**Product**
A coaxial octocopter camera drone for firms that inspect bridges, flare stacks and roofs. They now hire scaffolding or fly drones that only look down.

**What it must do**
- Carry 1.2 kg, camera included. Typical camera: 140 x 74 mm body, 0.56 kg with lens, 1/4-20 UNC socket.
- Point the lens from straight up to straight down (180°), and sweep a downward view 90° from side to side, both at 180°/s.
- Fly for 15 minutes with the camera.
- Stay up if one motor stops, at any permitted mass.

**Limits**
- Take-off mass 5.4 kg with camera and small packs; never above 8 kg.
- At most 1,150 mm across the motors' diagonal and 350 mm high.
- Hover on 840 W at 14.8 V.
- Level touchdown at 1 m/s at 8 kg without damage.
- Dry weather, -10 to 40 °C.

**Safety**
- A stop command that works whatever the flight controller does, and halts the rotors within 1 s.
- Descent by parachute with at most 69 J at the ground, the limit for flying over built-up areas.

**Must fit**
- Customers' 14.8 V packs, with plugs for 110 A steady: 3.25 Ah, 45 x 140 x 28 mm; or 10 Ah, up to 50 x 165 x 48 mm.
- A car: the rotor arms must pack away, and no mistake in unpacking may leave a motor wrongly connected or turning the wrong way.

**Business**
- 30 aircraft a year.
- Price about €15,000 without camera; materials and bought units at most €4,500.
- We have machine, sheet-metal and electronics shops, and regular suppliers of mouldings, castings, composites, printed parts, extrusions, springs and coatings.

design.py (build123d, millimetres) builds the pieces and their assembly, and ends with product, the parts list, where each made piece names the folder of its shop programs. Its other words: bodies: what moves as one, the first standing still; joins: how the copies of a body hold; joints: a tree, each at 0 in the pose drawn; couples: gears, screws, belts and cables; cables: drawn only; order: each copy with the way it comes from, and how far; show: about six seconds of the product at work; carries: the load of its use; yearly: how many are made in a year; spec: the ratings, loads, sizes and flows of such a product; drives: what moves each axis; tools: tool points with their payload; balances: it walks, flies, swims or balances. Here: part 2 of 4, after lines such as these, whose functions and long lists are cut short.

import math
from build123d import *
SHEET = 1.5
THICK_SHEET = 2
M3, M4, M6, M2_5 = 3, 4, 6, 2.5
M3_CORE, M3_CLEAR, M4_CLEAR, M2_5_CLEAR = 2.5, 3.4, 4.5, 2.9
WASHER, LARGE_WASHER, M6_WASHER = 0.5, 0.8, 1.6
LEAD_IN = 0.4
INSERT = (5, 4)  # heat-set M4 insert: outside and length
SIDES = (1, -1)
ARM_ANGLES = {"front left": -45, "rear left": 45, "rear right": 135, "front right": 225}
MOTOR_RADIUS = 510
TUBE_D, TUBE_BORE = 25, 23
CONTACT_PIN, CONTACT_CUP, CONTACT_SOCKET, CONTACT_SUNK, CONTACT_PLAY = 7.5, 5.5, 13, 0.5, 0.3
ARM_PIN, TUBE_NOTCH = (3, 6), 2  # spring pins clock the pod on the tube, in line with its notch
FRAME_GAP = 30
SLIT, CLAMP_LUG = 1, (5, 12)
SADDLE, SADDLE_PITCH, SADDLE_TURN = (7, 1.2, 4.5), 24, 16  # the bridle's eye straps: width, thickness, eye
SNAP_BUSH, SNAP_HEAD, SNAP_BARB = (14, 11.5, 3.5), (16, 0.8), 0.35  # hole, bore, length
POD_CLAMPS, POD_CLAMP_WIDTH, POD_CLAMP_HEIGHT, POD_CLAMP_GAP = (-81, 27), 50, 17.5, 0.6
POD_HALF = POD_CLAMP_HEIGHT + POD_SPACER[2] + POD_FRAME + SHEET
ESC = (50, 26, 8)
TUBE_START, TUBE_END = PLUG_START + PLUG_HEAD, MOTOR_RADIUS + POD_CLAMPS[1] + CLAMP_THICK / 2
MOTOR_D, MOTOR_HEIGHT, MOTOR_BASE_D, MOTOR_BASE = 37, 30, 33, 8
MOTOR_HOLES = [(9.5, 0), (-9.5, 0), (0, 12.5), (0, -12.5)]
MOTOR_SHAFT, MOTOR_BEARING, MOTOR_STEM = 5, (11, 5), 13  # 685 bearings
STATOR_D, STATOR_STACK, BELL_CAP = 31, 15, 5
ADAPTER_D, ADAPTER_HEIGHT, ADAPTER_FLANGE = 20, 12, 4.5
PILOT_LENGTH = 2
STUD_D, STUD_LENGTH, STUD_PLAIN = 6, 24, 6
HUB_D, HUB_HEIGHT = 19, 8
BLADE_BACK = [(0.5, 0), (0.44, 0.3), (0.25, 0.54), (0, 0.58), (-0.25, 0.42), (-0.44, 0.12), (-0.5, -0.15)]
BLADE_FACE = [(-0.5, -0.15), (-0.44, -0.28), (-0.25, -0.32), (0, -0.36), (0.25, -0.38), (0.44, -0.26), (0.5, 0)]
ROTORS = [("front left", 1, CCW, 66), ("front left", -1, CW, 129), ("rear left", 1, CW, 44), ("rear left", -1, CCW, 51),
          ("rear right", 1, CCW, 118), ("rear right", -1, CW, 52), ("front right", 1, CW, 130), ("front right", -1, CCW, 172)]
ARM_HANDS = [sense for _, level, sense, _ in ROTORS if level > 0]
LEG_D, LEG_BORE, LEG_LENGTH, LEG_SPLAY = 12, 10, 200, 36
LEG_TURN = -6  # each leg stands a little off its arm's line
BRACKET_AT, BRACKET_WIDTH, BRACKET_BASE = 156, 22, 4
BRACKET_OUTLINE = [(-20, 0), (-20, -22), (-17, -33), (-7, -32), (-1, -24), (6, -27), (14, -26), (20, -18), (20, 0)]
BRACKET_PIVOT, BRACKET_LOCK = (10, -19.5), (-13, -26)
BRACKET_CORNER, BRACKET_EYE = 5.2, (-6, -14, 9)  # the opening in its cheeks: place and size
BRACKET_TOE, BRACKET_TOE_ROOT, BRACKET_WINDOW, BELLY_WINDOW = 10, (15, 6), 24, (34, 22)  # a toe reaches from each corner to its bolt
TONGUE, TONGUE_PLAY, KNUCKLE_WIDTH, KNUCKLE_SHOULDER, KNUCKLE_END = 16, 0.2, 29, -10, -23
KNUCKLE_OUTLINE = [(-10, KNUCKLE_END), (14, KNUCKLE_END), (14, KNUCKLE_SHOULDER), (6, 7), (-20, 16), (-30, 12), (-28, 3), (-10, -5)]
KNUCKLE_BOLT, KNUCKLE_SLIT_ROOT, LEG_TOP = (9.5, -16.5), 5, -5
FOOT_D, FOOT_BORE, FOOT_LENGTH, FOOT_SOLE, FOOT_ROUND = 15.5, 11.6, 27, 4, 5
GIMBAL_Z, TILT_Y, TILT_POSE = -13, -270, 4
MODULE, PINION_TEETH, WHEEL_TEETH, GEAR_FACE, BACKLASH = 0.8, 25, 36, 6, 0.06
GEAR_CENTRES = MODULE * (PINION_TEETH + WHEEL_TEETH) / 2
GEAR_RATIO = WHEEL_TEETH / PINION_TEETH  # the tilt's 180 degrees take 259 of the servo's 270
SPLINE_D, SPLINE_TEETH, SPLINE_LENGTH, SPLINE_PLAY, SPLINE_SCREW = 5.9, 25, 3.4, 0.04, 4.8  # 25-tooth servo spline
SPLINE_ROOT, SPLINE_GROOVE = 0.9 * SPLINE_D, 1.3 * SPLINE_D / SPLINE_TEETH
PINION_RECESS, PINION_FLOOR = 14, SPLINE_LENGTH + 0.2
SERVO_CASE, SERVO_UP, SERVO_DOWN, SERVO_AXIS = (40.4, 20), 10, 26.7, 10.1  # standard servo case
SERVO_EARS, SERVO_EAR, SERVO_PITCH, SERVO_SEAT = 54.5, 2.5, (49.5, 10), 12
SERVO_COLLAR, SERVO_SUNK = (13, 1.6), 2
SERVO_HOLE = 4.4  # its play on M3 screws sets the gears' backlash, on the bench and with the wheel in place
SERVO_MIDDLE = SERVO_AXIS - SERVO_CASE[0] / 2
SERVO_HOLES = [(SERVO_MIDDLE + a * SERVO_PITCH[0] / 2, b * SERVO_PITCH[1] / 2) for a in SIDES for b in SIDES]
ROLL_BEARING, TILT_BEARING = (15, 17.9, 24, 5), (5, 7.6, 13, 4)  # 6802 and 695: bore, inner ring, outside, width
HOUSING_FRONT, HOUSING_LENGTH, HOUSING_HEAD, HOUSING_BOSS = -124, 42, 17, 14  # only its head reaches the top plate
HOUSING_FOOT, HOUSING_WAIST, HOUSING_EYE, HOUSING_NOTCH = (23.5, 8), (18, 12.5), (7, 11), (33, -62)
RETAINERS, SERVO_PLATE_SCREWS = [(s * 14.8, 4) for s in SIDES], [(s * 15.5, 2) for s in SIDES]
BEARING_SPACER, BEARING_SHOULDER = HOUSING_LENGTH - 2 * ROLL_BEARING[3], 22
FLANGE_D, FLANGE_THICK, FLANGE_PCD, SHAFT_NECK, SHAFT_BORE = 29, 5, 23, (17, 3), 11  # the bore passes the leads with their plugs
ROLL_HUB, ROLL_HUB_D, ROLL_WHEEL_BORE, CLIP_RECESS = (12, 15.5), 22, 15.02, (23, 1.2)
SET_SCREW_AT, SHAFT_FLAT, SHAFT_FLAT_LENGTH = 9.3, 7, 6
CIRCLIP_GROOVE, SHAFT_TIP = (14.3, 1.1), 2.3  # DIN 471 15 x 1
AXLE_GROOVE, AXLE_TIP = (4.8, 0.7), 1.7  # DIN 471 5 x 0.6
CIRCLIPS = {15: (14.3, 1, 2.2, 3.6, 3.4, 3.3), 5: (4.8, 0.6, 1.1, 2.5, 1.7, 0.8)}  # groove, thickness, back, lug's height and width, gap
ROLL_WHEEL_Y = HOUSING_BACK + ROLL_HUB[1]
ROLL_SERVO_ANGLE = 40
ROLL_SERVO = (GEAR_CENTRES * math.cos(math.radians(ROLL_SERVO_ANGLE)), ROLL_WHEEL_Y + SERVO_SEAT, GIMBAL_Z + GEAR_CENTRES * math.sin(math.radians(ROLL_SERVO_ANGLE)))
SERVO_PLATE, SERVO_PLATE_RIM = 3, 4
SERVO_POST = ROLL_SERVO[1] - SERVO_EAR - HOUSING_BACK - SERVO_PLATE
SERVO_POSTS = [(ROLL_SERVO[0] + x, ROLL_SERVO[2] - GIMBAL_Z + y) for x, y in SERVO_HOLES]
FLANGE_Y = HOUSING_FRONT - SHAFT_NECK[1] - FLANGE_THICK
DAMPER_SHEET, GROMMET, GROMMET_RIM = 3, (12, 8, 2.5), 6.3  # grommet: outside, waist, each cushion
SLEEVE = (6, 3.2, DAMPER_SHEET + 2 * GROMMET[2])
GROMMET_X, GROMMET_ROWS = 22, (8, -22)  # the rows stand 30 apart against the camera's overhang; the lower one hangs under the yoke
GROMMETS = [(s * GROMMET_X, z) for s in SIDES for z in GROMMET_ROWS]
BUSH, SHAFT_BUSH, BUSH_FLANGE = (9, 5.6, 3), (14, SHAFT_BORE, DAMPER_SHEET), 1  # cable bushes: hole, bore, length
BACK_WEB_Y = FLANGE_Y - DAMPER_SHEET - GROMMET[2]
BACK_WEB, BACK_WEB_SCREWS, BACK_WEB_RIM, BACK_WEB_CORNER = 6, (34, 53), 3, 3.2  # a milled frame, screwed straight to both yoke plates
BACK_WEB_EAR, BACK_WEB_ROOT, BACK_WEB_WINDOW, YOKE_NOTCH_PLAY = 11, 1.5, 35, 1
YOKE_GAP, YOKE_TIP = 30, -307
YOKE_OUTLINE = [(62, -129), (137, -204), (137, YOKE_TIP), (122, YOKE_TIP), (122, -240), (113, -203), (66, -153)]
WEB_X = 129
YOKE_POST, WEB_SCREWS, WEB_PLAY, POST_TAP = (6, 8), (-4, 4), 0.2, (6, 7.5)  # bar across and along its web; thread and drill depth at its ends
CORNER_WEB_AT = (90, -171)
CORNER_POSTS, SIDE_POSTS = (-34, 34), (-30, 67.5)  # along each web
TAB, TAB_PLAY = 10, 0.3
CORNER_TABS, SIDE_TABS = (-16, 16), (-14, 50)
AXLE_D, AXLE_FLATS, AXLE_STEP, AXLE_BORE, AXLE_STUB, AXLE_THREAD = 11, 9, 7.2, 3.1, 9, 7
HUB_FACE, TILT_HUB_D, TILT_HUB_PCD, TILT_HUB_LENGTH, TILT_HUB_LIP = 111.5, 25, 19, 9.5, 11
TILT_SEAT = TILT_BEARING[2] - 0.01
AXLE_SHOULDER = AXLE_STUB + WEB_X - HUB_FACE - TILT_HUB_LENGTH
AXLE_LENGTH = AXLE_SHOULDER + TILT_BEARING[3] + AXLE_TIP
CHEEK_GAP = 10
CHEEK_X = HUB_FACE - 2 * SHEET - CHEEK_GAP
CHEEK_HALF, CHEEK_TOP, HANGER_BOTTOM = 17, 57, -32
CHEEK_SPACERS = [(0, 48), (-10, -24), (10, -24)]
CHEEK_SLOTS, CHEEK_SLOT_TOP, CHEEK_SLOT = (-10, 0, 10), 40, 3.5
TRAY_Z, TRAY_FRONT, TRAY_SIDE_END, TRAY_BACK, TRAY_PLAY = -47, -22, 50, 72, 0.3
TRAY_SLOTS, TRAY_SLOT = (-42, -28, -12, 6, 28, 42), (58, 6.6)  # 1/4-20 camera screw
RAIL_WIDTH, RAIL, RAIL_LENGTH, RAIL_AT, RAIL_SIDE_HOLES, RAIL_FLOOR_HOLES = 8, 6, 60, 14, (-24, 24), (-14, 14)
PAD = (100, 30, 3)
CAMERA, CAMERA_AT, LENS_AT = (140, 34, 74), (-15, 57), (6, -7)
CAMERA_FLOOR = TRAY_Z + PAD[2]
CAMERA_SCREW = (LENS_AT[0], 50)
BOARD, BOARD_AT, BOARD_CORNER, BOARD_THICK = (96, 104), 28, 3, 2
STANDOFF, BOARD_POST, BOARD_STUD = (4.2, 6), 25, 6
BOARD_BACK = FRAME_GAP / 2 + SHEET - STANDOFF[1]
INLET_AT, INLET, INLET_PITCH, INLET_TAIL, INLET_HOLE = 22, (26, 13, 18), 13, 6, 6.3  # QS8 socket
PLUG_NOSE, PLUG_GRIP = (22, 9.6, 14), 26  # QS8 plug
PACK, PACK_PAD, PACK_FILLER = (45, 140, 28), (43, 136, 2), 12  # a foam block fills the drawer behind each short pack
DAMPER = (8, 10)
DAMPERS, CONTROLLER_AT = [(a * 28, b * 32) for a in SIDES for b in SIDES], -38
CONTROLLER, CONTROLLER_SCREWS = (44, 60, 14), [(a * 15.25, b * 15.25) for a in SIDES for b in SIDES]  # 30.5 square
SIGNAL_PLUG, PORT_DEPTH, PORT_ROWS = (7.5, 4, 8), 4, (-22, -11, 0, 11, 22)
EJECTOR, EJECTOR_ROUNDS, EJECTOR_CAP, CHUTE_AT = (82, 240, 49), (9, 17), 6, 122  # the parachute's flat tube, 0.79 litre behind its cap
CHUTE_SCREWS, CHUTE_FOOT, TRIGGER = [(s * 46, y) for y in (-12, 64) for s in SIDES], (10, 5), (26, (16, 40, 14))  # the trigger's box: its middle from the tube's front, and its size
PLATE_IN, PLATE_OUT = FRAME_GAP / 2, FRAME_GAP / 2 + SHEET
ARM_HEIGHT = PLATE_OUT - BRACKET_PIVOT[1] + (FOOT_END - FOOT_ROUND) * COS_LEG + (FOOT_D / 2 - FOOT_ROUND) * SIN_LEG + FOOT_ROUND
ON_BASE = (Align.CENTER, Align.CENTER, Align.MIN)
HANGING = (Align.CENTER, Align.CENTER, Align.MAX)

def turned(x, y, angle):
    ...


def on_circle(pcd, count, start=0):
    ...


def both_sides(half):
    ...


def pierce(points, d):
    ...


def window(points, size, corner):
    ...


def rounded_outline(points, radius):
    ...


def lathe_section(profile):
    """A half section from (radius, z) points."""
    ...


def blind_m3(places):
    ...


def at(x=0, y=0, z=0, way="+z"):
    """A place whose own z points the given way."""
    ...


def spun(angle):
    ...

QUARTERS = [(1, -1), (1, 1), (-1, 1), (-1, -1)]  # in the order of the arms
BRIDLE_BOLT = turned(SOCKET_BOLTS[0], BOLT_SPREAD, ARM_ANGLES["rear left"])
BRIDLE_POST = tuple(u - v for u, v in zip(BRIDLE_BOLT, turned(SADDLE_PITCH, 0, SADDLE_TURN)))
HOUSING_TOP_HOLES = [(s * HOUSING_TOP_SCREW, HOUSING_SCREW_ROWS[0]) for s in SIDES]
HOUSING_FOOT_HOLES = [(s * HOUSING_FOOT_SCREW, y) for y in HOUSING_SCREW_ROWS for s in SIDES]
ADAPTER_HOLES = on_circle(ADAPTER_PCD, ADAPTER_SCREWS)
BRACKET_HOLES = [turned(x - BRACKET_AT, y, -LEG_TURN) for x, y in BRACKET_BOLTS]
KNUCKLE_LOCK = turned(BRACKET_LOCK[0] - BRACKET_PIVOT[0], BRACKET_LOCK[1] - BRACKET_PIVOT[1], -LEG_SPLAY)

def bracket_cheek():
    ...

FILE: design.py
def bracket_base():
    with BuildSketch(mode=Mode.PRIVATE) as base:
        Rectangle(2 * BRACKET_OUTLINE[-1][0], BRACKET_WIDTH)
        for x, y in BRACKET_HOLES:
            root = (math.copysign(BRACKET_TOE_ROOT[0], x), math.copysign(BRACKET_TOE_ROOT[1], y))
            SlotCenterPoint(((x + root[0]) / 2, (y + root[1]) / 2), (x, y), BRACKET_TOE)
        fillet(base.vertices().filter_by(lambda v: abs(v.Y) < BRACKET_WIDTH / 2 + 0.1), BRACKET_CORNER)
        window([(0, 0)], (BRACKET_WINDOW, TONGUE + TONGUE_PLAY), BRACKET_CORNER)
        pierce(BRACKET_HOLES, M3_CLEAR)
    return base.sketch


def make_leg_bracket():
    """A clevis on four toes. The inner two hang on the socket block's bolts and the outer two bear under the root clamp, so a landing bends no sheet."""
    cheek, base = bracket_cheek(), bracket_base()
    with BuildPart() as bracket:
        with BuildSketch(Plane.XZ):
            add(cheek)
        extrude(amount=BRACKET_WIDTH / 2, both=True)
        Box(50, TONGUE + TONGUE_PLAY, 40, align=HANGING, mode=Mode.SUBTRACT)
        extrude(base, amount=BRACKET_BASE, dir=(0, 0, -1))
    return bracket.part


def knuckle_side():
    with BuildSketch(mode=Mode.PRIVATE) as side:
        Polygon(*KNUCKLE_OUTLINE, align=None)
        fillet(side.vertices().filter_by(lambda v: v.Y > KNUCKLE_SHOULDER + 1), 4.5)
    return side.sketch


def make_leg_knuckle():
    """Its origin is the pivot; the leg leaves along -z."""
    side = knuckle_side()
    with BuildPart() as knuckle:
        with BuildSketch(Plane.XZ):
            add(side)
            pierce([(0, 0), KNUCKLE_LOCK], M4 + 0.1)
            pierce([KNUCKLE_BOLT], M3_CLEAR)
        extrude(amount=KNUCKLE_WIDTH / 2, both=True)
        with Locations(*[(0, s * (TONGUE / 2 + 5), KNUCKLE_SHOULDER) for s in SIDES]):
            Box(80, 10, 40, align=ON_BASE, mode=Mode.SUBTRACT)
        with Locations((0, 0, LEG_TOP)):
            Cylinder(LEG_D / 2, 40, align=HANGING, mode=Mode.SUBTRACT)
        with Locations((KNUCKLE_SLIT_ROOT, 0)):
            Box(20, SLIT, 80, align=(Align.MIN, Align.CENTER, Align.CENTER), mode=Mode.SUBTRACT)
    return knuckle.part


# ---------------------------------------------------------------- Roll and tilt drives
def gear_outline(teeth):
    """Involute teeth, 20 degrees; the first is centred on +x."""
    pitch = MODULE * teeth / 2
    base, tip, root = pitch * math.cos(math.radians(20)), pitch + MODULE, pitch - 1.25 * MODULE
    involute = lambda r: math.tan(math.acos(min(base / r, 1))) - math.acos(min(base / r, 1))
    half = lambda r: math.degrees((math.pi * MODULE / 2 - BACKLASH) / (2 * pitch) + involute(pitch) - involute(r))
    radii = [root + (tip - root) * k / 4 for k in range(5)]
    with BuildSketch(mode=Mode.PRIVATE) as outline:
        with BuildLine():
            for k in range(teeth):
                middle = 360 * k / teeth
                rising, falling = ([turned(r, 0, middle + s * half(r)) for r in radii] for s in (-1, 1))
                Spline(*rising)
                Line(rising[-1], falling[-1])
                Spline(*falling)
                Line(falling[0], turned(root, 0, middle + 360 / teeth - half(root)))
        make_face()
    return outline.sketch


def spline_points():
    """The pinion's bore: a rib for each groove of the servo's spline."""
    bore, tip, half = (SPLINE_D + SPLINE_PLAY) / 2, (SPLINE_ROOT + SPLINE_PLAY) / 2, (SPLINE_GROOVE - SPLINE_PLAY) / 2
    return [turned(x, y, 360 * k / SPLINE_TEETH) for k in range(SPLINE_TEETH) for x, y in ((bore, -half), (tip, -half), (tip, half), (bore, half))]


def make_pinion():
    teeth = gear_outline(PINION_TEETH)
    with BuildPart() as pinion:
        extrude(teeth, amount=GEAR_FACE)
        with BuildSketch():
            Polygon(*spline_points(), align=None)
        extrude(amount=GEAR_FACE, mode=Mode.SUBTRACT)
        with Locations((0, 0, PINION_FLOOR)):
            Cylinder(PINION_RECESS / 2, GEAR_FACE, align=ON_BASE, mode=Mode.SUBTRACT)
    return pinion.part


def make_roll_wheel():
    teeth = gear_outline(WHEEL_TEETH)
    with BuildPart() as wheel:
        extrude(teeth, amount=GEAR_FACE)
        Cylinder(ROLL_HUB_D / 2, ROLL_HUB[0], align=ON_BASE)
        Cylinder(SHAFT_NECK[0] / 2, ROLL_HUB[1], align=ON_BASE)  # bears on the rear bearing's inner ring
        Hole(ROLL_WHEEL_BORE / 2)
        Cylinder(CLIP_RECESS[0] / 2, CLIP_RECESS[1], align=ON_BASE, mode=Mode.SUBTRACT)
        with Locations(at(0, 0, SET_SCREW_AT, "-y")):
            Cylinder(M3 / 2, ROLL_HUB_D, align=ON_BASE, mode=Mode.SUBTRACT)
    return wheel.part


TILT_HUB_HOLES = on_circle(TILT_HUB_PCD, 3, -90)


def tilt_hub_features():
    Cylinder(TILT_HUB_D / 2, TILT_HUB_LENGTH, align=ON_BASE)
    Hole(TILT_HUB_LIP / 2)
    with Locations((0, 0, TILT_HUB_LENGTH)):
        Cylinder(TILT_SEAT / 2, TILT_BEARING[3], align=HANGING, mode=Mode.SUBTRACT)
        Cone(TILT_SEAT / 2, TILT_SEAT / 2 + 0.3, 0.3, align=HANGING, mode=Mode.SUBTRACT)
    with Locations(*TILT_HUB_HOLES):
        Hole(M3 / 2)


def make_tilt_hub():
    with BuildPart() as hub:
        tilt_hub_features()
    return hub.part


def make_tilt_wheel():
    teeth = gear_outline(WHEEL_TEETH)
    with BuildPart() as wheel:
        with BuildSketch(Plane.XY.offset(TILT_HUB_LENGTH - GEAR_FACE)):
            add(teeth)
        extrude(amount=GEAR_FACE)
        tilt_hub_features()
    return wheel.part


def make_tilt_axle():
    """Hollow, for the camera's lead. Its origin is the outer end of the M6 stub, and z points inward."""
    stub, journal, bore, groove = M6 / 2, TILT_BEARING[0] / 2, AXLE_BORE / 2, AXLE_LENGTH - AXLE_TIP
    section = lathe_section([(bore, 0), (stub - 0.7, 0), (stub, 0.7), (stub, AXLE_STUB), (AXLE_D / 2, AXLE_STUB), (AXLE_D / 2, AXLE_SHOULDER - 2), (AXLE_STEP / 2, AXLE_SHOULDER - 1),
                             (AXLE_STEP / 2, AXLE_SHOULDER), (journal, AXLE_SHOULDER), (journal, groove), (AXLE_GROOVE[0] / 2, groove), (AXLE_GROOVE[0] / 2, groove + AXLE_GROOVE[1]),
                             (journal, groove + AXLE_GROOVE[1]), (journal, AXLE_LENGTH - 0.3), (journal - 0.3, AXLE_LENGTH), (bore, AXLE_LENGTH)])
    with BuildPart() as axle:
        revolve(section)
        with Locations(*[(0, s * (AXLE_FLATS / 2 + 1), AXLE_STUB + 1.5) for s in SIDES]):
            Box(AXLE_D, 2, AXLE_LENGTH, align=ON_BASE, mode=Mode.SUBTRACT)  # spanner flats
    return axle.part


def housing_face(head):
    """The boss between its two feet, with or without the head that rises to the top plate."""
    floor, roof = -PLATE_IN - GIMBAL_Z, PLATE_IN - GIMBAL_Z
    shoulder = floor + HOUSING_FOOT[1]
    with BuildSketch(mode=Mode.PRIVATE) as face:
        Polygon(*both_sides([(HOUSING_FOOT[0], floor), (HOUSING_FOOT[0], shoulder)] + head * [(HOUSING_WAIST[0], shoulder), (HOUSING_WAIST[1], roof)]), align=None)
        Circle(HOUSING_BOSS)
        fillet(face.vertices().filter_by(lambda v: v.Y < shoulder + 0.1 and 1 < abs(v.X) < HOUSING_FOOT[0] - 1 and abs(v.Y) > 1), 3.2)
    return face.sketch


def make_roll_housing():
    """Its origin is on the roll axis in the front face, and z points forward."""
    floor, roof = -PLATE_IN - GIMBAL_Z, PLATE_IN - GIMBAL_Z
    head, barrel = housing_face(True), housing_face(False)
    with BuildPart() as housing:
        extrude(barrel, amount=HOUSING_LENGTH, dir=(0, 0, -1))
        extrude(head, amount=HOUSING_HEAD, dir=(0, 0, -1))
        Hole(ROLL_BEARING[2] / 2)
        Cone(ROLL_BEARING[2] / 2, ROLL_BEARING[2] / 2 + LEAD_IN, LEAD_IN, align=HANGING, mode=Mode.SUBTRACT)
        with Locations((0, HOUSING_EYE[0] - GIMBAL_Z)):
            Cylinder(HOUSING_EYE[1] / 2, HOUSING_HEAD, align=HANGING, mode=Mode.SUBTRACT)
        blind_m3([at(x, y) for x, y in RETAINERS] + [at(x, y, -HOUSING_LENGTH, "-z") for x, y in SERVO_PLATE_SCREWS] + [at(x, roof, HOUSING_FRONT - y, "+y") for x, y in HOUSING_TOP_HOLES])
        with Locations(*[at(x, floor, HOUSING_FRONT - y, "+y") for x, y in HOUSING_FOOT_HOLES]):
            Cylinder(M3 / 2, HOUSING_FOOT[1], align=ON_BASE, mode=Mode.SUBTRACT)
    return housing.part


def make_bearing_spacer():
    with BuildPart() as spacer:
        Cylinder(ROLL_BEARING[2] / 2 - 0.05, BEARING_SPACER, align=ON_BASE)
        Hole(BEARING_SHOULDER / 2)
    return spacer.part


FLANGE_HOLES = on_circle(FLANGE_PCD, 4, 45)
GROOVE_AT = ROLL_WHEEL_Y - CLIP_RECESS[1] - FLANGE_Y
FLAT_AT = ROLL_WHEEL_Y - SET_SCREW_AT - FLANGE_Y
SHAFT_LENGTH = GROOVE_AT + SHAFT_TIP


def make_roll_shaft():
    """Hollow, for the leads. Its origin is in the flange's face, and z points aft."""
    journal, neck, bore = ROLL_BEARING[0] / 2, FLANGE_THICK + SHAFT_NECK[1], SHAFT_BORE / 2
    section = lathe_section([(bore, 0), (FLANGE_D / 2, 0), (FLANGE_D / 2, FLANGE_THICK), (SHAFT_NECK[0] / 2, FLANGE_THICK), (SHAFT_NECK[0] / 2, neck), (journal, neck),
                             (journal, GROOVE_AT), (CIRCLIP_GROOVE[0] / 2, GROOVE_AT), (CIRCLIP_GROOVE[0] / 2, GROOVE_AT + CIRCLIP_GROOVE[1]), (journal, GROOVE_AT + CIRCLIP_GROOVE[1]),
                             (journal, SHAFT_LENGTH - LEAD_IN), (journal - LEAD_IN, SHAFT_LENGTH), (bore, SHAFT_LENGTH)])
    with BuildPart() as shaft:
        revolve(section)
        with Locations(*FLANGE_HOLES):
            Hole(M3 / 2)
        with Locations(at(0, SHAFT_FLAT, FLAT_AT, "+y")):
            Box(12, SHAFT_FLAT_LENGTH, 2, align=ON_BASE, mode=Mode.SUBTRACT)  # flat for the wheel's set screw
    return shaft.part


def make_servo_plate():
    """The rear bearing's shoulder. It carries the roll servo, so that the gears are meshed before the unit goes into the frame."""
    (right, top), (left, bottom), rim = SERVO_POSTS[0], SERVO_POSTS[-1], SERVO_PLATE_RIM
    side, floor = SERVO_PLATE_SCREWS[0][0] + rim, 0.3 - PLATE_IN - GIMBAL_Z
    outline = rounded_outline([(left - rim, floor), (side, floor), (right + rim, bottom - rim), (right + rim, top + rim), (left - rim, top + rim)], 2)
    with BuildPart() as plate:
        with BuildSketch():
            add(outline)
            Circle(HOUSING_BOSS + 1)
            pierce([(0, 0)], BEARING_SHOULDER)
            pierce(SERVO_POSTS + SERVO_PLATE_SCREWS, M3_CLEAR)
            pierce([(21, 15)], 12)
        extrude(amount=SERVO_PLATE)
    return plate.part


# ---------------------------------------------------------------- Yoke and cradle
def make_damper_plate():
    half, top, bottom = GROMMET_X + GROMMET_RIM, GROMMET_ROWS[0] + GROMMET_RIM, GROMMET_ROWS[1] - GROMMET_RIM
    outline = rounded_outline(both_sides([(half, top), (half, bottom), (GROMMET_X - 1.5 * GROMMET_RIM, bottom), (GROMMET_RIM, -FLANGE_D / 2 - 3)]), 4)
    with BuildPart() as plate:
        with BuildSketch():
            add(outline)
            pierce(GROMMETS, GROMMET[1])
            pierce(FLANGE_HOLES, M3_CLEAR)
            pierce([(0, 0)], SHAFT_BUSH[0])
        extrude(amount=DAMPER_SHEET)
    return plate.part


# Each sheet web's place in the yoke, the face that its posts stand against (1 front, -1 back), and its posts and tabs
WEBS = [*[(at(s * CORNER_WEB_AT[0], CORNER_WEB_AT[1]) * spun(-s * 45) * at(way="-y"), -1, CORNER_POSTS, CORNER_TABS) for s in SIDES],
        *[(Location(Plane((x, TILT_Y, 0), x_dir=(0, 1, 0), z_dir=(1, 0, 0))), -s, SIDE_POSTS, SIDE_TABS) for s, x in zip(SIDES, (WEB_X, -WEB_X - SHEET))]]
POST_PLACES = [web * at(x, 0, SHEET / 2 + face * (SHEET + YOKE_POST[0]) / 2, "+y") * spun(90) for web, face, posts, _ in WEBS for x in posts]
BACK_WEB_HOLES = [s * x for x in BACK_WEB_SCREWS for s in SIDES]
YOKE_SCREWS = [(x, BACK_WEB_Y - BACK_WEB / 2) for x in BACK_WEB_HOLES] + [(post.position.X, post.position.Y) for post in POST_PLACES]


def yoke_outline():
    outline = rounded_outline(both_sides(YOKE_OUTLINE), 6)
    slots = [web * at(x, 0, SHEET / 2, "+y") for web, _, _, tabs in WEBS for x in tabs]
    with BuildSketch(mode=Mode.PRIVATE) as plate:
        add(outline)
        pierce(YOKE_SCREWS, M3_CLEAR)
        with Locations(*slots):
            Rectangle(TAB + TAB_PLAY, SHEET + TAB_PLAY, mode=Mode.SUBTRACT)
    return plate.sketch


def make_yoke_plate():
    outline = yoke_outline()
    with BuildPart() as plate:
        extrude(outline, amount=SHEET)
    return plate.part


def make_lower_yoke_plate():
    """Notched for the lower row of grommets"""
    outline, back = yoke_outline(), YOKE_OUTLINE[0][1]
    with BuildPart() as plate:
        with BuildSketch():
            add(outline)
            window([(0, back)], (2 * (GROMMET_X + GROMMET_RIM + YOKE_NOTCH_PLAY), 2 * (back - BACK_WEB_Y + BACK_WEB + YOKE_NOTCH_PLAY)), 2)
        extrude(amount=SHEET)
    return plate.part


def make_yoke_post():
    """Screwed to both yoke plates and to the end of a web."""
    with BuildPart() as post:
        Box(*YOKE_POST, YOKE_GAP)
        with Locations(*[at(0, 0, z, "+x") for z in WEB_SCREWS]):
            Hole(M3 / 2)
        with Locations(at(z=YOKE_GAP / 2), at(z=-YOKE_GAP / 2, way="-z")):
            Cylinder(M3 / 2, POST_TAP[0], align=HANGING, mode=Mode.SUBTRACT)
            Cylinder(M3_CORE / 2, POST_TAP[1], align=HANGING, mode=Mode.SUBTRACT)
    return post.part


def web_blank(posts, tabs):
    """The tabs find the web's place; four screws into its two posts hold it there."""
    with Locations((sum(posts) / 2, 0)):
        Rectangle(posts[1] - posts[0] + YOKE_POST[1], YOKE_GAP - WEB_PLAY)
    with Locations(*[(x, 0) for x in tabs]):
        Rectangle(TAB, YOKE_GAP + 2 * SHEET)
    pierce([(x, y) for x in posts for y in WEB_SCREWS], M3_CLEAR)


def make_back_web():
    """Its two uprights take the grommets' screws and hand the camera's moment to both yoke plates. The flange's screws are reached through its middle window."""
    half, inner, outer = YOKE_GAP / 2, *BACK_WEB_SCREWS
    with BuildPart() as web:
        with BuildSketch() as face:
            Rectangle(2 * outer + BACK_WEB, YOKE_GAP)
            with Locations(*[(s * GROMMET_X, GROMMET_ROWS[1]) for s in SIDES]):
                Circle(BACK_WEB_EAR / 2)
                Rectangle(BACK_WEB_EAR, -GROMMET_ROWS[1], align=(Align.CENTER, Align.MIN))
            fillet(face.vertices().filter_by(lambda v: abs(v.Y + half) < 0.1 and abs(v.X) < GROMMET_X), BACK_WEB_CORNER)
            fillet(face.vertices().filter_by(lambda v: abs(v.Y + half) < 0.1 and GROMMET_X < abs(v.X) < inner), BACK_WEB_ROOT)
            window([(0, 0)], (BACK_WEB_WINDOW, YOKE_GAP - 2 * BACK_WEB_RIM), BACK_WEB_CORNER)
            window([(s * (inner + outer) / 2, 0) for s in SIDES], (outer - inner - BACK_WEB, YOKE_GAP - 2 * BACK_WEB_RIM), BACK_WEB_CORNER)
            pierce(GROMMETS, M3)
        extrude(amount=BACK_WEB)
        with Locations(*[at(x, s * half, BACK_WEB / 2, way) for x in BACK_WEB_HOLES for s, way in zip(SIDES, ("+y", "-y"))]):
            Cylinder(M3 / 2, POST_TAP[0], align=HANGING, mode=Mode.SUBTRACT)
            Cylinder(M3_CORE / 2, POST_TAP[1], align=HANGING, mode=Mode.SUBTRACT)
    return web.part


def make_corner_web():
    with BuildPart() as web:
        with BuildSketch():
            web_blank(CORNER_POSTS, CORNER_TABS)
            window([(s * 14, 0) for s in SIDES], (22, 20), 3)
        extrude(amount=SHEET)
    return web.part


def make_servo_web():
    with BuildPart() as web:
        with BuildSketch():
            web_blank(SIDE_POSTS, SIDE_TABS)
            window([(GEAR_CENTRES - SERVO_MIDDLE, 0)], (SERVO_CASE[0] + 0.5, SERVO_CASE[1] + 0.5), 0.8)
            pierce([(0, 0)], M6 + 0.2)
            pierce([(GEAR_CENTRES - x, y) for x, y in SERVO_HOLES], M3_CLEAR)
        extrude(amount=SHEET)
    return web.part


def make_idle_web():
    with BuildPart() as web:
        with BuildSketch():
            web_blank(SIDE_POSTS, SIDE_TABS)
            pierce([(0, 0)], M6 + 0.2)
            pierce([(-16, 0)], 13)
            window([(34, 0)], (42, 16), 6)
        extrude(amount=SHEET)
    return web.part


def cheek_features(slot_ends):
    pierce(CHEEK_SPACERS, M3_CLEAR)
    for x, bottom in zip(CHEEK_SLOTS, slot_ends):
        with Locations((x, (CHEEK_SLOT_TOP + bottom) / 2)):
            SlotOverall(CHEEK_SLOT_TOP - bottom, CHEEK_SLOT, rotation=90, mode=Mode.SUBTRACT)

CHEEK_HEAD = [(CHEEK_HALF, CHEEK_TOP - 6), (CHEEK_HALF - 6, CHEEK_TOP), (6 - CHEEK_HALF, CHEEK_TOP), (-CHEEK_HALF, CHEEK_TOP - 6)]


def make_hanger():
    outline = rounded_outline(CHEEK_HEAD + [(-CHEEK_HALF, HANGER_BOTTOM), (CHEEK_HALF, HANGER_BOTTOM)], 6)
    with BuildPart() as hanger:
        with BuildSketch():
            add(outline)
            cheek_features((10, 10, 10))
            pierce([(0, 0)], TILT_HUB_LIP)
            pierce(TILT_HUB_HOLES, M3_CLEAR)
        extrude(amount=SHEET)
    return hanger.part


def make_cheek():
    floor = TRAY_Z - THICK_SHEET - 1
    outline = rounded_outline(CHEEK_HEAD + [(-CHEEK_HALF, -24), (TRAY_FRONT - 6, floor), (TRAY_SIDE_END, floor), (TRAY_SIDE_END, TRAY_Z + RAIL + 1), (CHEEK_HALF + 8, -27), (CHEEK_HALF, -10)], 2)
    with BuildPart() as cheek:
        with BuildSketch():
            add(outline)
            cheek_features((-8, 9, -8))
            pierce([(0, 0)], BUSH[0])
            pierce([(RAIL_AT + y, TRAY_Z + RAIL / 2) for y in RAIL_SIDE_HOLES], M3_CLEAR)
        extrude(amount=SHEET)
    return cheek.part


TRAY_HOLES = [(s * (CHEEK_X - RAIL_WIDTH / 2), RAIL_AT + y) for s in SIDES for y in RAIL_FLOOR_HOLES]


def make_camera_tray():
    outline = rounded_outline(both_sides([(CHEEK_X - TRAY_PLAY, TRAY_FRONT), (CHEEK_X - TRAY_PLAY, TRAY_SIDE_END), (CHEEK_X - 24, TRAY_BACK)]), 2)
    with BuildPart() as tray:
        with BuildSketch():
            add(outline)
            pierce(TRAY_HOLES, M3_CLEAR)
            with Locations(*[(x, 28) for x in TRAY_SLOTS]):
                SlotOverall(*TRAY_SLOT, rotation=90, mode=Mode.SUBTRACT)
            window([(-68, 18)], (30, 56), 6)
        extrude(amount=THICK_SHEET)
    return tray.part


def make_tray_rail():
    with BuildPart() as rail:
        Box(RAIL_WIDTH, RAIL_LENGTH, RAIL)
        with Locations(*[at(0, y, 0, "+x") for y in RAIL_SIDE_HOLES], *[at(0, y) for y in RAIL_FLOOR_HOLES]):
            Hole(M3 / 2)
    return rail.part


def make_camera_pad():
    with BuildPart() as pad:
        with BuildSketch():
            RectangleRounded(*PAD[:2], 4)
            pierce([(CAMERA_SCREW[0] - CAMERA_AT[0], CAMERA_SCREW[1] - CAMERA_AT[1] + 2)], TRAY_SLOT[1])
        extrude(amount=PAD[2])
    return pad.part


# ---------------------------------------------------------------- Bought units
def make_tube(d, bore, length):
    with BuildPart() as tube:
        Cylinder(d / 2, length, align=ON_BASE)
        Hole(bore / 2)
    return tube.part


def make_arm_tube():
    """Notched for the root plug's lug and drilled for the pod's two pins, all on one line."""
    pin = ARM_PIN[0] + 0.05
    with BuildPart() as tube:
        Cylinder(TUBE_D / 2, TUBE_END - TUBE_START, align=ON_BASE)
        Hole(TUBE_BORE / 2)
        with BuildSketch(Plane.YZ):
            SlotCenterToCenter(2 * TUBE_NOTCH, pin, rotation=90)
            with Locations(*[(0, MOTOR_RADIUS + x - TUBE_START) for x in POD_CLAMPS]):
                Circle(pin / 2)
        extrude(amount=TUBE_D, mode=Mode.SUBTRACT)
    return tube.part


def make_foot():
    with BuildPart() as foot:
        Cylinder(FOOT_D / 2, FOOT_LENGTH, align=ON_BASE)
        fillet(foot.edges().sort_by(Axis.Z)[0], FOOT_ROUND)
        chamfer(foot.edges().sort_by(Axis.Z)[-1], 0.6)
        with Locations((0, 0, FOOT_SOLE)):
            Cylinder(FOOT_BORE / 2, FOOT_LENGTH, align=ON_BASE, mode=Mode.SUBTRACT)
    return foot.part


def make_propeller(stations, pitch, sense):
    """Two blades of even pitch that lift when they turn in that sense."""
    sections = []
    for radius, chord, thick, lead in stations:
        twist = min(math.degrees(math.atan(pitch / (2 * math.pi * radius))), 4 + radius)
        sides = [[Vector(radius, sense * y, z) for y, z in (turned(u * chord + lead, v * thick, twist) for u, v in side)] for side in (BLADE_BACK, BLADE_FACE)]
        sections.append(Wire([Edge.make_spline(side, parameters=list(range(len(side)))) for side in sides]))
    blade = Solid.make_loft(sections)
    with BuildPart() as propeller:
        Cylinder(HUB_D / 2, HUB_HEIGHT)
        with PolarLocations(0, 2):
            add(blade)
        Hole(STUD_D / 2 + 0.02, HUB_HEIGHT)
    return propeller.part


MOTOR_BEARINGS = (1.5, MOTOR_HEIGHT - 4 - MOTOR_BEARING[1])


def make_motor_base():
    with BuildPart() as base:
        Cylinder(MOTOR_BASE_D / 2, MOTOR_BASE - 0.5, align=ON_BASE)
        chamfer(base.edges().sort_by(Axis.Z)[0], 0.6)
        Cylinder(MOTOR_STEM / 2, MOTOR_BEARINGS[1] + MOTOR_BEARING[1], align=ON_BASE)  # carries stator and bearings
        Hole(MOTOR_BEARING[0] / 2 - 1)
        with Locations(*[(0, 0, z) for z in (MOTOR_BEARINGS[0] + MOTOR_BEARING[1] - 10, MOTOR_BEARINGS[1])]):
            Cylinder(MOTOR_BEARING[0] / 2, 10, align=ON_BASE, mode=Mode.SUBTRACT)
        with Locations(*MOTOR_HOLES):
            Cylinder(M3 / 2, 6, align=ON_BASE, mode=Mode.SUBTRACT)
    return base.part


def make_motor_stator():
    with BuildPart() as stator:
        Cylinder(STATOR_D / 2, STATOR_STACK - 3)
        Cylinder(STATOR_D / 2 - 1.5, STATOR_STACK + 1)  # the coils stand out at both ends
        with PolarLocations(STATOR_D / 2, 12):
            Box(13, 1.2, MOTOR_HEIGHT, mode=Mode.SUBTRACT)
        Hole(MOTOR_STEM / 2)
    return stator.part


def make_motor_magnets():
    with BuildPart() as ring:
        with BuildSketch(Plane.XY.offset(MOTOR_BASE)):
            Circle(MOTOR_D / 2)
            Circle(STATOR_D / 2 + 0.3, mode=Mode.SUBTRACT)
            with PolarLocations(STATOR_D / 2, 14):
                Rectangle(3.6, 1.4, mode=Mode.SUBTRACT)  # gaps between fourteen magnets
        extrude(amount=MOTOR_HEIGHT - MOTOR_BASE - BELL_CAP)
    return ring.part


def make_motor_bell():
    low, seat, shaft = MOTOR_HEIGHT - BELL_CAP, MOTOR_BEARINGS[1] + MOTOR_BEARING[1], MOTOR_SHAFT / 2
    section = lathe_section([(0, 0.4), (3.4, 0.4), (3.4, MOTOR_BEARINGS[0] - 0.05), (shaft, MOTOR_BEARINGS[0] - 0.05), (shaft, seat + 0.05), (3.4, seat + 0.05), (3.4, seat + 0.5), (MOTOR_D / 2 - 2, seat + 0.5),
                             (MOTOR_D / 2 - 2, low), (MOTOR_D / 2, low), (MOTOR_D / 2, low + 2.5), (ADAPTER_D / 2 + 1, MOTOR_HEIGHT), (shaft - 0.01, MOTOR_HEIGHT),
                             (shaft - 0.01, MOTOR_HEIGHT + PILOT_LENGTH), (0, MOTOR_HEIGHT + PILOT_LENGTH)])
    with BuildPart() as bell:
        revolve(section)
        with PolarLocations(13.7, 10):
            Hole(2.5)  # vents
        with Locations(*ADAPTER_HOLES):
            Hole(M2_5 / 2)
    return bell.part


def make_box(size, corner=2):
    with BuildPart() as box:
        Box(*size, align=ON_BASE)
        fillet(box.edges().filter_by(Axis.Z), corner)
        chamfer(box.edges().group_by(Axis.Z)[-1], 0.6)
    return box.part


def make_speed_controller():
    length, width, height = ESC
    with BuildPart() as controller:
        Box(*ESC, align=ON_BASE)
        fillet(controller.edges().filter_by(Axis.Z), 2)
        chamfer(controller.edges().group_by(Axis.Z)[-1], 0.6)
        with Locations(*[at(length / 2 - 2, s * (width / 2 - 3.4), height / 2, "+x") for s in SIDES]):
            Cylinder(3.15, 13, align=ON_BASE)  # input capacitors
    return controller.part


def make_radio(size):
    with BuildPart() as radio:
        Box(*size, align=ON_BASE)
        fillet(radio.edges().filter_by(Axis.Z), 2)
        with Locations((0, size[1] / 2 - 6, size[2])):
            Cylinder(3.2, 6, align=ON_BASE)
            Cylinder(2, 16, align=ON_BASE)  # stub aerial
    return radio.part


def make_band(inside, width, thick):
    """A strap drawn tight round a block; it runs round the x axis."""
    with BuildPart() as band:
        with BuildSketch(Plane.YZ):
            RectangleRounded(inside[0] + 2 * thick, inside[1] + 2 * thick, thick)
            Rectangle(*inside, mode=Mode.SUBTRACT)
        extrude(amount=width / 2, both=True)
    return band.part


def make_contact_pin(pin, barrel, wire):
    """A sprung bullet; its solder cup lies above z = 0."""
    with BuildPart() as contact:
        Cylinder(pin / 2, CONTACT_PIN, align=HANGING)
        chamfer(contact.edges().sort_by(Axis.Z)[0], pin / 4)
        Cylinder(barrel / 2, CONTACT_CUP, align=ON_BASE)
        with Locations((0, 0, CONTACT_CUP)):
            Hole(0.4 * wire, CONTACT_CUP - 1)
    return contact.part


def make_contact_socket(pin, barrel, wire):
    with BuildPart() as contact:
        Cylinder(barrel / 2, CONTACT_SOCKET, align=ON_BASE)
        Cylinder(pin / 2, CONTACT_PIN, align=ON_BASE, mode=Mode.SUBTRACT)
        with Locations((0, 0, CONTACT_SOCKET)):
            Hole(0.4 * wire, CONTACT_CUP - 1)
    return contact.part


def make_pack_inlet():
    with BuildPart() as inlet:
        Box(*INLET, align=ON_BASE)
        fillet(inlet.edges().filter_by(Axis.Z), 2)
        with Locations((0, 0, INLET[2])):
            Box(*PLUG_NOSE, align=HANGING, mode=Mode.SUBTRACT)
        with GridLocations(INLET_PITCH, 0, 2, 1):
            Cylinder(INLET_TAIL / 2, BOARD_THICK + 1, align=HANGING)
    return inlet.part


def make_pack_plug():
    with BuildPart() as plug:
        Box(*INLET[:2], PLUG_GRIP, align=ON_BASE)
        fillet(plug.edges().filter_by(Axis.Z), 2)
        with Locations(*[(0, s * INLET[1] / 2, PLUG_GRIP - 3 * k) for s in SIDES for k in range(1, 5)]):
            Box(INLET[0] - 6, 1.2, 1.2, mode=Mode.SUBTRACT)  # finger grooves
        Box(*PLUG_NOSE, align=HANGING)
        chamfer(plug.edges().group_by(Axis.Z)[0], 1)
    return plug.part


def make_board_post():
    with BuildPart() as post:
        with BuildSketch():
            RegularPolygon(2.75, 6, major_radius=False)
        extrude(amount=BOARD_POST)
        Cylinder(M3 / 2, BOARD_STUD, align=HANGING)
        with Locations((0, 0, BOARD_POST)):
            Hole(M3 / 2, 7)
    return post.part


def make_bridle_saddle():
    width, thick, eye = SADDLE
    with BuildPart() as saddle:
        with BuildSketch():
            SlotCenterToCenter(SADDLE_PITCH, width)
            pierce([(s * SADDLE_PITCH / 2, 0) for s in SIDES], M3_CLEAR)
        extrude(amount=thick)
        with Locations(at(way="+y")):
            Cylinder(eye + thick, width)
            Cylinder(eye, width, mode=Mode.SUBTRACT)
        split(bisect_by=Plane.XY)
    return saddle.part


def make_pack():
    with BuildPart() as pack:
        Box(*PACK, align=ON_BASE)
        fillet(pack.edges(), 2)
    return pack.part


def port_place(side, y):
    return Location(Plane((side * (CONTROLLER[0] / 2 - PORT_DEPTH), y, CONTROLLER[2] / 2), x_dir=(0, side, 0), z_dir=(side, 0, 0)))


def make_signal_plug():
    with BuildPart() as plug:
        Box(*SIGNAL_PLUG, align=ON_BASE)
        with Locations((0, SIGNAL_PLUG[1] / 2)):
            Box(2, 1.6, SIGNAL_PLUG[2], align=ON_BASE)  # key
    return plug.part


def make_flight_controller():
    plug = make_signal_plug()
    with BuildPart() as case:
        Box(*CONTROLLER, align=ON_BASE)
        fillet(case.edges().filter_by(Axis.Z), 4)
        chamfer(case.edges().group_by(Axis.Z)[-1], 1.5)
        with Locations(*CONTROLLER_SCREWS):
            Cylinder(M3 / 2, 6, align=ON_BASE, mode=Mode.SUBTRACT)
        with Locations(*[port_place(s, y) for s in SIDES for y in PORT_ROWS]):
            add(plug, mode=Mode.SUBTRACT)
    return case.part


def make_damper():
    with BuildPart() as damper:
        Cylinder(DAMPER[0] / 2, DAMPER[1], align=ON_BASE)
        with Locations((0, 0, 0), at(0, 0, DAMPER[1], "-z")):
            Cylinder(M3 / 2, 4.2, align=ON_BASE, mode=Mode.SUBTRACT)
    return damper.part


def make_grommet():
    """One half of a pair that meets in the plate, drawn as squeezed to its sleeve's length."""
    outside, waist, cushion = GROMMET
    with BuildPart() as grommet:
        Cylinder(outside / 2, cushion, align=ON_BASE)
        Cylinder(waist / 2, DAMPER_SHEET / 2, align=HANGING)
        Hole(SLEEVE[0] / 2)
    return grommet.part


def make_cable_bush(hole, bore, length):
    with BuildPart() as bush:
        Cylinder(hole / 2 + 1, BUSH_FLANGE, align=ON_BASE)
        Cylinder(hole / 2 + 0.1, length, align=HANGING)
        Hole(bore / 2)
    return bush.part


def make_snap_bush():
    shank, bore, length = SNAP_BUSH[0] / 2 - 0.05, SNAP_BUSH[1] / 2, SNAP_BUSH[2]
    barb = SNAP_BUSH[0] / 2 + SNAP_BARB
    section = lathe_section([(bore, SNAP_HEAD[1]), (SNAP_HEAD[0] / 2, SNAP_HEAD[1]), (SNAP_HEAD[0] / 2, 0), (shank, 0), (shank, -SHEET), (barb, -SHEET), (shank - 0.3, -length), (bore, -length)])
    with BuildPart() as bush:
        revolve(section)
        with PolarLocations(bore, 4):
            Box(4, 1, length, align=HANGING, mode=Mode.SUBTRACT)
    return bush.part


def make_parachute_pod():
    """A spring drives its piston down the tube and throws cap and cloth straight aft, between the rear discs. The bridle's legs leave at the cap's seam."""
    width, length, height = EJECTOR
    with BuildPart() as pod:
        Box(*EJECTOR, align=ON_BASE)
        fillet(pod.edges().filter_by(Axis.Y).group_by(Axis.Z)[-1], EJECTOR_ROUNDS[1])
        fillet(pod.edges().filter_by(Axis.Y).group_by(Axis.Z)[0], EJECTOR_ROUNDS[0])
        with BuildSketch(Plane.XZ.offset(EJECTOR_CAP - length / 2)):  # the cap's seam
            with Locations((0, height / 2)):
                Rectangle(width, height)
                RectangleRounded(width - 2, height - 2, EJECTOR_ROUNDS[1], mode=Mode.SUBTRACT)
        extrude(amount=0.6, mode=Mode.SUBTRACT)
        with BuildSketch():  # feet
            with Locations(*[(0, y) for _, y in CHUTE_SCREWS[::2]]):
                SlotCenterToCenter(2 * CHUTE_SCREWS[0][0], CHUTE_FOOT[0])
            pierce(CHUTE_SCREWS, M3)
        extrude(amount=CHUTE_FOOT[1])
        with Locations((width / 2 + TRIGGER[1][0], TRIGGER[0] - length / 2)):  # holds release servo, trigger and cell
            Box(TRIGGER[1][0] + EJECTOR_ROUNDS[0], *TRIGGER[1][1:], align=(Align.MAX, Align.CENTER, Align.MIN))
    return pod.part


def make_arming_switch():
    with BuildPart() as switch:
        Cylinder(2, 8, align=ON_BASE)
        with Locations((0, 0, -SHEET)):
            Cylinder(3.5, SHEET + 3, align=ON_BASE)
            Cylinder(4.75, 12, align=HANGING)
    return switch.part


def make_switch_nut():
    with BuildPart() as nut:
        with BuildSketch():
            RegularPolygon(5, 6, major_radius=False)
        extrude(amount=1.8)
        Hole(3.5)
    return nut.part


def make_servo_case():
    """The ears' underside lies at z = 0, and the output turns about z."""
    with BuildPart() as case:
        with Locations((SERVO_MIDDLE, 0, -SERVO_DOWN)):
            Box(*SERVO_CASE, SERVO_UP + SERVO_DOWN, align=ON_BASE)
        fillet(case.edges().filter_by(Axis.Z), 1)
        with BuildSketch(Plane.XY.offset(-SERVO_DOWN + 5), Plane.XY.offset(-3)):  # seams of floor and lid
            with Locations((SERVO_MIDDLE, 0)):
                Rectangle(SERVO_CASE[0] + 1, SERVO_CASE[1] + 1)
                Rectangle(SERVO_CASE[0] - 0.8, SERVO_CASE[1] - 0.8, mode=Mode.SUBTRACT)
        extrude(amount=0.3, mode=Mode.SUBTRACT)
        with BuildSketch():
            with Locations((SERVO_MIDDLE, 0)):
                RectangleRounded(SERVO_EARS, SERVO_CASE[1], 1.6)
            pierce(SERVO_HOLES, SERVO_HOLE)
        extrude(amount=SERVO_EAR)
        with Locations((0, 0, SERVO_UP)):
            Cylinder(SERVO_COLLAR[0] / 2, SERVO_COLLAR[1], align=ON_BASE)
        with Locations((-8, 0, SERVO_UP)):
            Cylinder(5, SERVO_COLLAR[1], align=ON_BASE)
        with Locations((0, 0, SERVO_UP + SERVO_COLLAR[1])):
            Hole(SPLINE_D / 2 + 0.2, SERVO_SUNK)
        with Locations((SERVO_MIDDLE, 0, -SERVO_DOWN)), GridLocations(SERVO_CASE[0] - 5, SERVO_CASE[1] - 5, 2, 2):
            Cylinder(1.6, 0.8, align=ON_BASE, mode=Mode.SUBTRACT)  # case screws
    return case.part


def make_servo_output():
    top = SERVO_SEAT + SPLINE_LENGTH
    with BuildPart() as output:
        with Locations((0, 0, top)):
            Cylinder(SPLINE_D / 2, top - SERVO_UP - SERVO_COLLAR[1] + SERVO_SUNK, align=HANGING)
            with PolarLocations(SPLINE_D / 2, SPLINE_TEETH):
                Box(SPLINE_D - SPLINE_ROOT, SPLINE_GROOVE, SPLINE_LENGTH, align=HANGING, mode=Mode.SUBTRACT)
            Hole(M3 / 2, SPLINE_SCREW)
    return output.part


CAMERA_FRONT = CAMERA_AT[1] - CAMERA[1] / 2
BAYONET = [(0, -5), (24.5, -5), (24.5, -3), (23, -3), (23, 0)]  # its three lugs drawn as a ring
LENS_MOUNT, LENS_CAP_AT = (71, 67, 2), 100  # the bright ring on the body: outside, bore, thickness
HOOD_RIB, CAP_GROOVE = [(39, 96), (40, 96), (40, 98), (39, 98)], [(36, 103), (37, 103), (37, 101.5), (36, 101.5)]  # the hood's bayonet, and the filter thread that the cap grips
LENS_PROFILE = [*BAYONET, (33.5, 0), (33.5, LENS_MOUNT[2]), (35, LENS_MOUNT[2]), (35, 4), (33.5, 4), (33.5, 15), (36.5, 19), (36.5, 26), (38, 27), (38, 52), (37, 52), (37, 54), (38, 54), (38, 74), (37, 74),
                (37, 76), (39, 78), *HOOD_RIB, (39, 104), (36, 104), *CAP_GROOVE, (36, LENS_CAP_AT), (0, LENS_CAP_AT)]
LENS_RINGS = ((29, 50), (56, 72))
HOOD_START, HOOD_LENGTH, HOOD_D = 92, 52, (84, 104)


def make_camera_body():
    """Its origin is under the middle of the body, and the lens looks along -y."""
    width, depth, height = CAMERA
    throat = at(LENS_AT[0] - CAMERA_AT[0], -depth / 2, LENS_AT[1] - CAMERA_FLOOR, "-y") * lathe_section(BAYONET + [(0, 0)])
    with BuildPart() as body:
        Box(*CAMERA, align=ON_BASE)
        fillet(body.edges().filter_by(Axis.Z), 6)
        fillet(body.edges().group_by(Axis.Z)[-1], 2)
        with BuildSketch():  # grip
            with Locations((-width / 2 + 18, -depth / 2 - 2)):
                RectangleRounded(35, 38, 14)
        extrude(amount=height - 14)
        with Locations((-width / 2 + 18, -depth / 2 - 5, height - 14)):
            Cone(15, 9, 6, align=ON_BASE)
            Cylinder(5, 9, align=ON_BASE)  # shutter button
        with Locations((-width / 2 + 13, depth / 2 - 9, height), (-width / 2 + 37, depth / 2 - 9, height)):
            Cylinder(10, 3, align=ON_BASE)  # dials
            with PolarLocations(10, 18):
                Box(0.8, 0.8, 3, rotation=(0, 0, 45), align=ON_BASE, mode=Mode.SUBTRACT)
        with Locations((21, 0, height)):
            Box(24, 24, 2.5, align=ON_BASE)  # accessory shoe
            with Locations((0, 0, 2.5)):
                Box(0.6, 24, 0.5, align=HANGING, mode=Mode.SUBTRACT)
        with BuildSketch(Plane.XY.offset(height)):  # seams of the flash and of the finder's cover
            with Locations((-8, 0), (50, 0)):
                RectangleRounded(27, 25, 2)
                RectangleRounded(25.8, 23.8, 1.4, mode=Mode.SUBTRACT)
        extrude(amount=-0.6, mode=Mode.SUBTRACT)
        with Locations(at(-17, -depth / 2, height - 17, "-y")):
            Cylinder(2.2, 0.8, align=HANGING, mode=Mode.SUBTRACT)  # focus lamp
        with Locations(at(-12, -depth / 2, 9, "-y")):
            Cylinder(3.5, 1.5, align=ON_BASE)  # lens release
        with BuildSketch(Plane.XZ.offset(-depth / 2)):
            with Locations((width / 2 - 24, height - 11)):
                RectangleRounded(38, 24, 7)  # eyecup
        extrude(amount=-14)
        with Locations((14, depth / 2, 5)):
            Box(90, 5, 46, align=ON_BASE)  # screen
        with Locations((CAMERA_SCREW[0] - CAMERA_AT[0], CAMERA_SCREW[1] - CAMERA_AT[1])):
            Cylinder(6.35 / 2, 7, align=ON_BASE, mode=Mode.SUBTRACT)  # 1/4-20 UNC tripod socket
        revolve(throat, axis=Axis((LENS_AT[0] - CAMERA_AT[0], 0, LENS_AT[1] - CAMERA_FLOOR), (0, 1, 0)), mode=Mode.SUBTRACT)
    return body.part


def make_lens():
    section = lathe_section(LENS_PROFILE)
    with BuildPart() as lens:
        revolve(section)
        for start, end in LENS_RINGS:  # ribs of the zoom and focus rings
            with Locations((0, 0, start)), PolarLocations(38, 60):
                Box(0.8, 1, end - start, align=ON_BASE, mode=Mode.SUBTRACT)
    return lens.part


def make_lens_cap():
    grip = lathe_section([(r, z - LENS_CAP_AT) for r, z in CAP_GROOVE])
    with BuildPart() as cap:
        Cylinder(36, 4, align=ON_BASE)
        revolve(grip)
        with Locations((0, 0, 4)):
            Cylinder(38, 4, align=ON_BASE)
        chamfer(cap.edges().sort_by(Axis.Z)[-1], 1.5)
        with BuildSketch(Plane.XY.offset(8)):  # finger grips
            with Locations((0, 23), (0, -23)):
                RectangleRounded(26, 14, 3)
        extrude(amount=-3, mode=Mode.SUBTRACT)
    return cap.part


def make_lens_hood():
    root, mouth = HOOD_D[0] / 2, HOOD_D[1] / 2
    section = lathe_section([(39, 0), (root, 0), (root + 4, 12), (mouth, HOOD_LENGTH), (mouth - 1.5, HOOD_LENGTH), (root + 2.5, 13), (39, 11),
                             *[(r, z - HOOD_START) for r, z in reversed(HOOD_RIB)]])
    with BuildPart() as hood:
        revolve(section)
        with BuildSketch(Plane.XZ):  # long petals above and below, short ones at the sides
            with BuildLine():
                edge = Spline((-60, 33), (-48, 33), (-39, 29), (-28, 44), (0, HOOD_LENGTH - 1), (28, 44), (39, 29), (48, 33), (60, 33))
                Polyline(edge @ 1, (60, 70), (-60, 70), edge @ 0)
            make_face()
        extrude(amount=60, both=True, mode=Mode.SUBTRACT)
    return hood.part


# ---------------------------------------------------------------- Standard parts
def make_cap_screw(d, length):
    with BuildPart() as screw:
        Cylinder({2.5: 4.5, 3: 5.5, 4: 7}[d] / 2, d, align=ON_BASE)
        chamfer(screw.edges().sort_by(Axis.Z)[-1], d / 10)
        Cylinder(d / 2, length, align=HANGING)
        with BuildSketch(Plane.XY.offset(d)):
            RegularPolygon(d * 0.4, 6, major_radius=False)
        extrude(amount=-d * 0.55, mode=Mode.SUBTRACT)
    return screw.part


def make_button_screw(d, length):
    head, height = 0.95 * d, 0.55 * d
    section = lathe_section([(0, -length), (d / 2, -length), (d / 2, 0), (head, 0), (head, 0.15 * height), (0.8 * head, 0.65 * height), (0.45 * head, height), (0, height)])
    with BuildPart() as screw:
        revolve(section)
        with BuildSketch(Plane.XY.offset(height)):
            RegularPolygon(d / 3, 6, major_radius=False)
        extrude(amount=-0.6 * height, mode=Mode.SUBTRACT)
    return screw.part


def make_tapping_screw():
    section = lathe_section([(0, -9.5), (0.3, -9.5), (1.45, -7.2), (1.45, 0), (2.75, 0), (2.75, 1.4), (1.8, 2.4), (0, 2.4)])
    with BuildPart() as screw:
        revolve(section)
    return screw.part


def make_set_screw():
    with BuildPart() as screw:
        Cylinder(M3 / 2, 4, align=HANGING)
        chamfer(screw.edges().sort_by(Axis.Z)[0], 0.45)
        with BuildSketch():
            RegularPolygon(0.75, 6, major_radius=False)
        extrude(amount=-1.5, mode=Mode.SUBTRACT)
    return screw.part


def make_thumb_screw(d, length, head, height):
    with BuildPart() as screw:
        with Locations((0, 0, height)):
            Cylinder(head / 2, 3.5, align=HANGING)
        chamfer(screw.edges().filter_by(GeomType.CIRCLE), 0.4)
        with Locations((0, 0, height)), PolarLocations(head / 2, 24):
            Box(0.7, 0.7, 8, rotation=(0, 0, 45), mode=Mode.SUBTRACT)
        Cylinder(d, height, align=ON_BASE)
        Cylinder(d / 2, length, align=HANGING)
    return screw.part


def make_insert():
    with BuildPart() as insert:
        Cylinder(INSERT[0] / 2, INSERT[1], align=HANGING)
        Hole(M4 / 2)
    return insert.part


def make_lock_nut(d):
    flats, body, height = {3: (5.5, 2.4, 4), 4: (7, 3.2, 5), 6: (10, 5.2, 7)}[d]
    with BuildPart() as nut:
        with BuildSketch():
            RegularPolygon(flats / 2, 6, major_radius=False)
        extrude(amount=body)
        with Locations((0, 0, body)):
            Cone(0.47 * flats, 0.4 * flats, height - body, align=ON_BASE)
        Hole(d / 2)
    return nut.part


def make_plain_nut():
    with BuildPart() as nut:
        with BuildSketch():
            RegularPolygon(5, 6, major_radius=False)
        extrude(amount=5.2)
        Hole(M6 / 2)
    return nut.part


def make_circlip(shaft):
    groove, thick, back, lug, wide, gap = CIRCLIPS[shaft]
    inner, x = groove / 2, (gap + wide) / 2
    with BuildPart() as ring:
        with BuildSketch():
            with Locations((0, 0.2 * back)):
                Circle(inner + 0.8 * back)
            with Locations(*[(s * x, -0.6 * inner) for s in SIDES]):
                Rectangle(wide, groove, align=(Align.CENTER, Align.MAX))
            Circle(inner + lug, mode=Mode.INTERSECT)
            Circle(inner, mode=Mode.SUBTRACT)
            Rectangle(gap, 2 * groove, align=(Align.CENTER, Align.MAX), mode=Mode.SUBTRACT)
            pierce([(s * x, -math.sqrt((inner + 0.55 * lug) ** 2 - x ** 2)) for s in SIDES], wide / 2)
        extrude(amount=thick)
    return ring.part


# ---------------------------------------------------------------- Places
CENTRE = at(0, 0, ARM_HEIGHT)
ARMS = [CENTRE * spun(angle) for angle in ARM_ANGLES.values()]
PODS = [arm * at(MOTOR_RADIUS) for arm in ARMS]
DECKS = [pod * at(0, 0, s * POD_HALF, way) for pod in PODS for s, way in zip(SIDES, ("+z", "-z"))]
BELLS = [deck * spun(level * (angle - ARM_ANGLES[arm])) for deck, (arm, level, _, angle) in zip(DECKS, ROTORS)]
PROP_SEAT = MOTOR_HEIGHT + ADAPTER_HEIGHT
BRACKETS = [arm * at(BRACKET_AT, 0, -PLATE_OUT) * spun(LEG_TURN) for arm in ARMS]
LEGS = [bracket * Location((BRACKET_PIVOT[0], 0, BRACKET_PIVOT[1]), (0, -LEG_SPLAY, 0)) for bracket in BRACKETS]
BOARD_PLACE = CENTRE * Location((0, BOARD_AT, BOARD_BACK), (0, 180, 0))
INLETS = [BOARD_PLACE * at(s * INLET_AT, 0, BOARD_THICK) for s in SIDES]
SADDLES = [CENTRE * at(a * (BRIDLE_BOLT[0] + BRIDLE_POST[0]) / 2, b * (BRIDLE_BOLT[1] + BRIDLE_POST[1]) / 2, PLATE_OUT) * spun(a * b * SADDLE_TURN) for a, b in QUARTERS]
AVIONICS = CENTRE * at(0, CONTROLLER_AT)
YOKE = CENTRE * at(0, 0, GIMBAL_Z)
PIVOT = YOKE * at(0, TILT_Y)
CRADLE = PIVOT * Location((0, 0, 0), (TILT_POSE, 0, 0))
HOUSING = YOKE * at(0, HOUSING_FRONT, 0, "-y")
DAMPER_FACE = YOKE * at(0, FLANGE_Y, 0, "-y")
SERVOS = [CENTRE * at(*ROLL_SERVO, "-y"), PIVOT * Location(Plane((WEB_X + SHEET + SERVO_EAR, GEAR_CENTRES, 0), x_dir=(0, -1, 0), z_dir=(-1, 0, 0)))]
OUTPUTS = [SERVOS[0] * spun(180 + 180 / PINION_TEETH + ROLL_SERVO_ANGLE * (1 + GEAR_RATIO)), SERVOS[1] * spun(180 / PINION_TEETH + TILT_POSE * GEAR_RATIO)]
LENS = CRADLE * at(LENS_AT[0], CAMERA_FRONT, LENS_AT[1], "-y")
BACK_WEB_PLACE = YOKE * at(0, BACK_WEB_Y, 0, "-y")
OUTWARD, INWARD = {1: "+x", -1: "-x"}, {1: "-x", -1: "+x"}


def upright(x, y=0, z=0):
    """The place of a sheet that stands across x, from x on."""
    return Location(Plane.YZ.offset(x).shift_origin((x, y, z)))


def sheet_at(s, inner):
    """Likewise, on side s, with its inner face so far from the middle."""
    return upright(inner if s > 0 else -inner - SHEET)


def hub_place(s):
    return Location(Plane((s * HUB_FACE, 0, 0), x_dir=(0, s, 0), z_dir=(s, 0, 0)))


def arms_of(hand):
    return [arm for arm, its in zip(ARMS, ARM_HANDS) if its == hand]


def propellers(level, sense):
    return [bell * at(0, 0, PROP_SEAT + HUB_HEIGHT / 2, "+z" if level > 0 else "-z") for bell, rotor in zip(BELLS, ROTORS) if rotor[1:3] == (level, sense)]


if __name__ == "__main__":
    m3_nut, m4_nut, m6_nut, washer = make_lock_nut(3), make_lock_nut(4), make_lock_nut(6), make_tube(7, 3.2, WASHER)
    button = {length: make_button_screw(M3, length) for length in (5, 6, 8, 10, 14)}
    cap = {length: make_cap_screw(M3, length) for length in (8, 35, 40, 45, 75)}
    post, short_post, standoff, servo_post = make_tube(6, M3, FRAME_GAP), make_tube(6, M3, CHEEK_GAP), make_tube(STANDOFF[0], M3, STANDOFF[1]), make_tube(6, M3, SERVO_POST)
    board_post, sleeve, snap_bush, saddle = make_board_post(), make_tube(*SLEEVE), make_snap_bush(), make_bridle_saddle()
    retainer, grommet_washer = make_tube(9, 3.2, LARGE_WASHER), make_tube(11, 3.7, LARGE_WASHER)
    axle_washer, axle_nut, axle_clip = make_tube(12, 6.4, M6_WASHER), make_plain_nut(), make_circlip(TILT_BEARING[0])
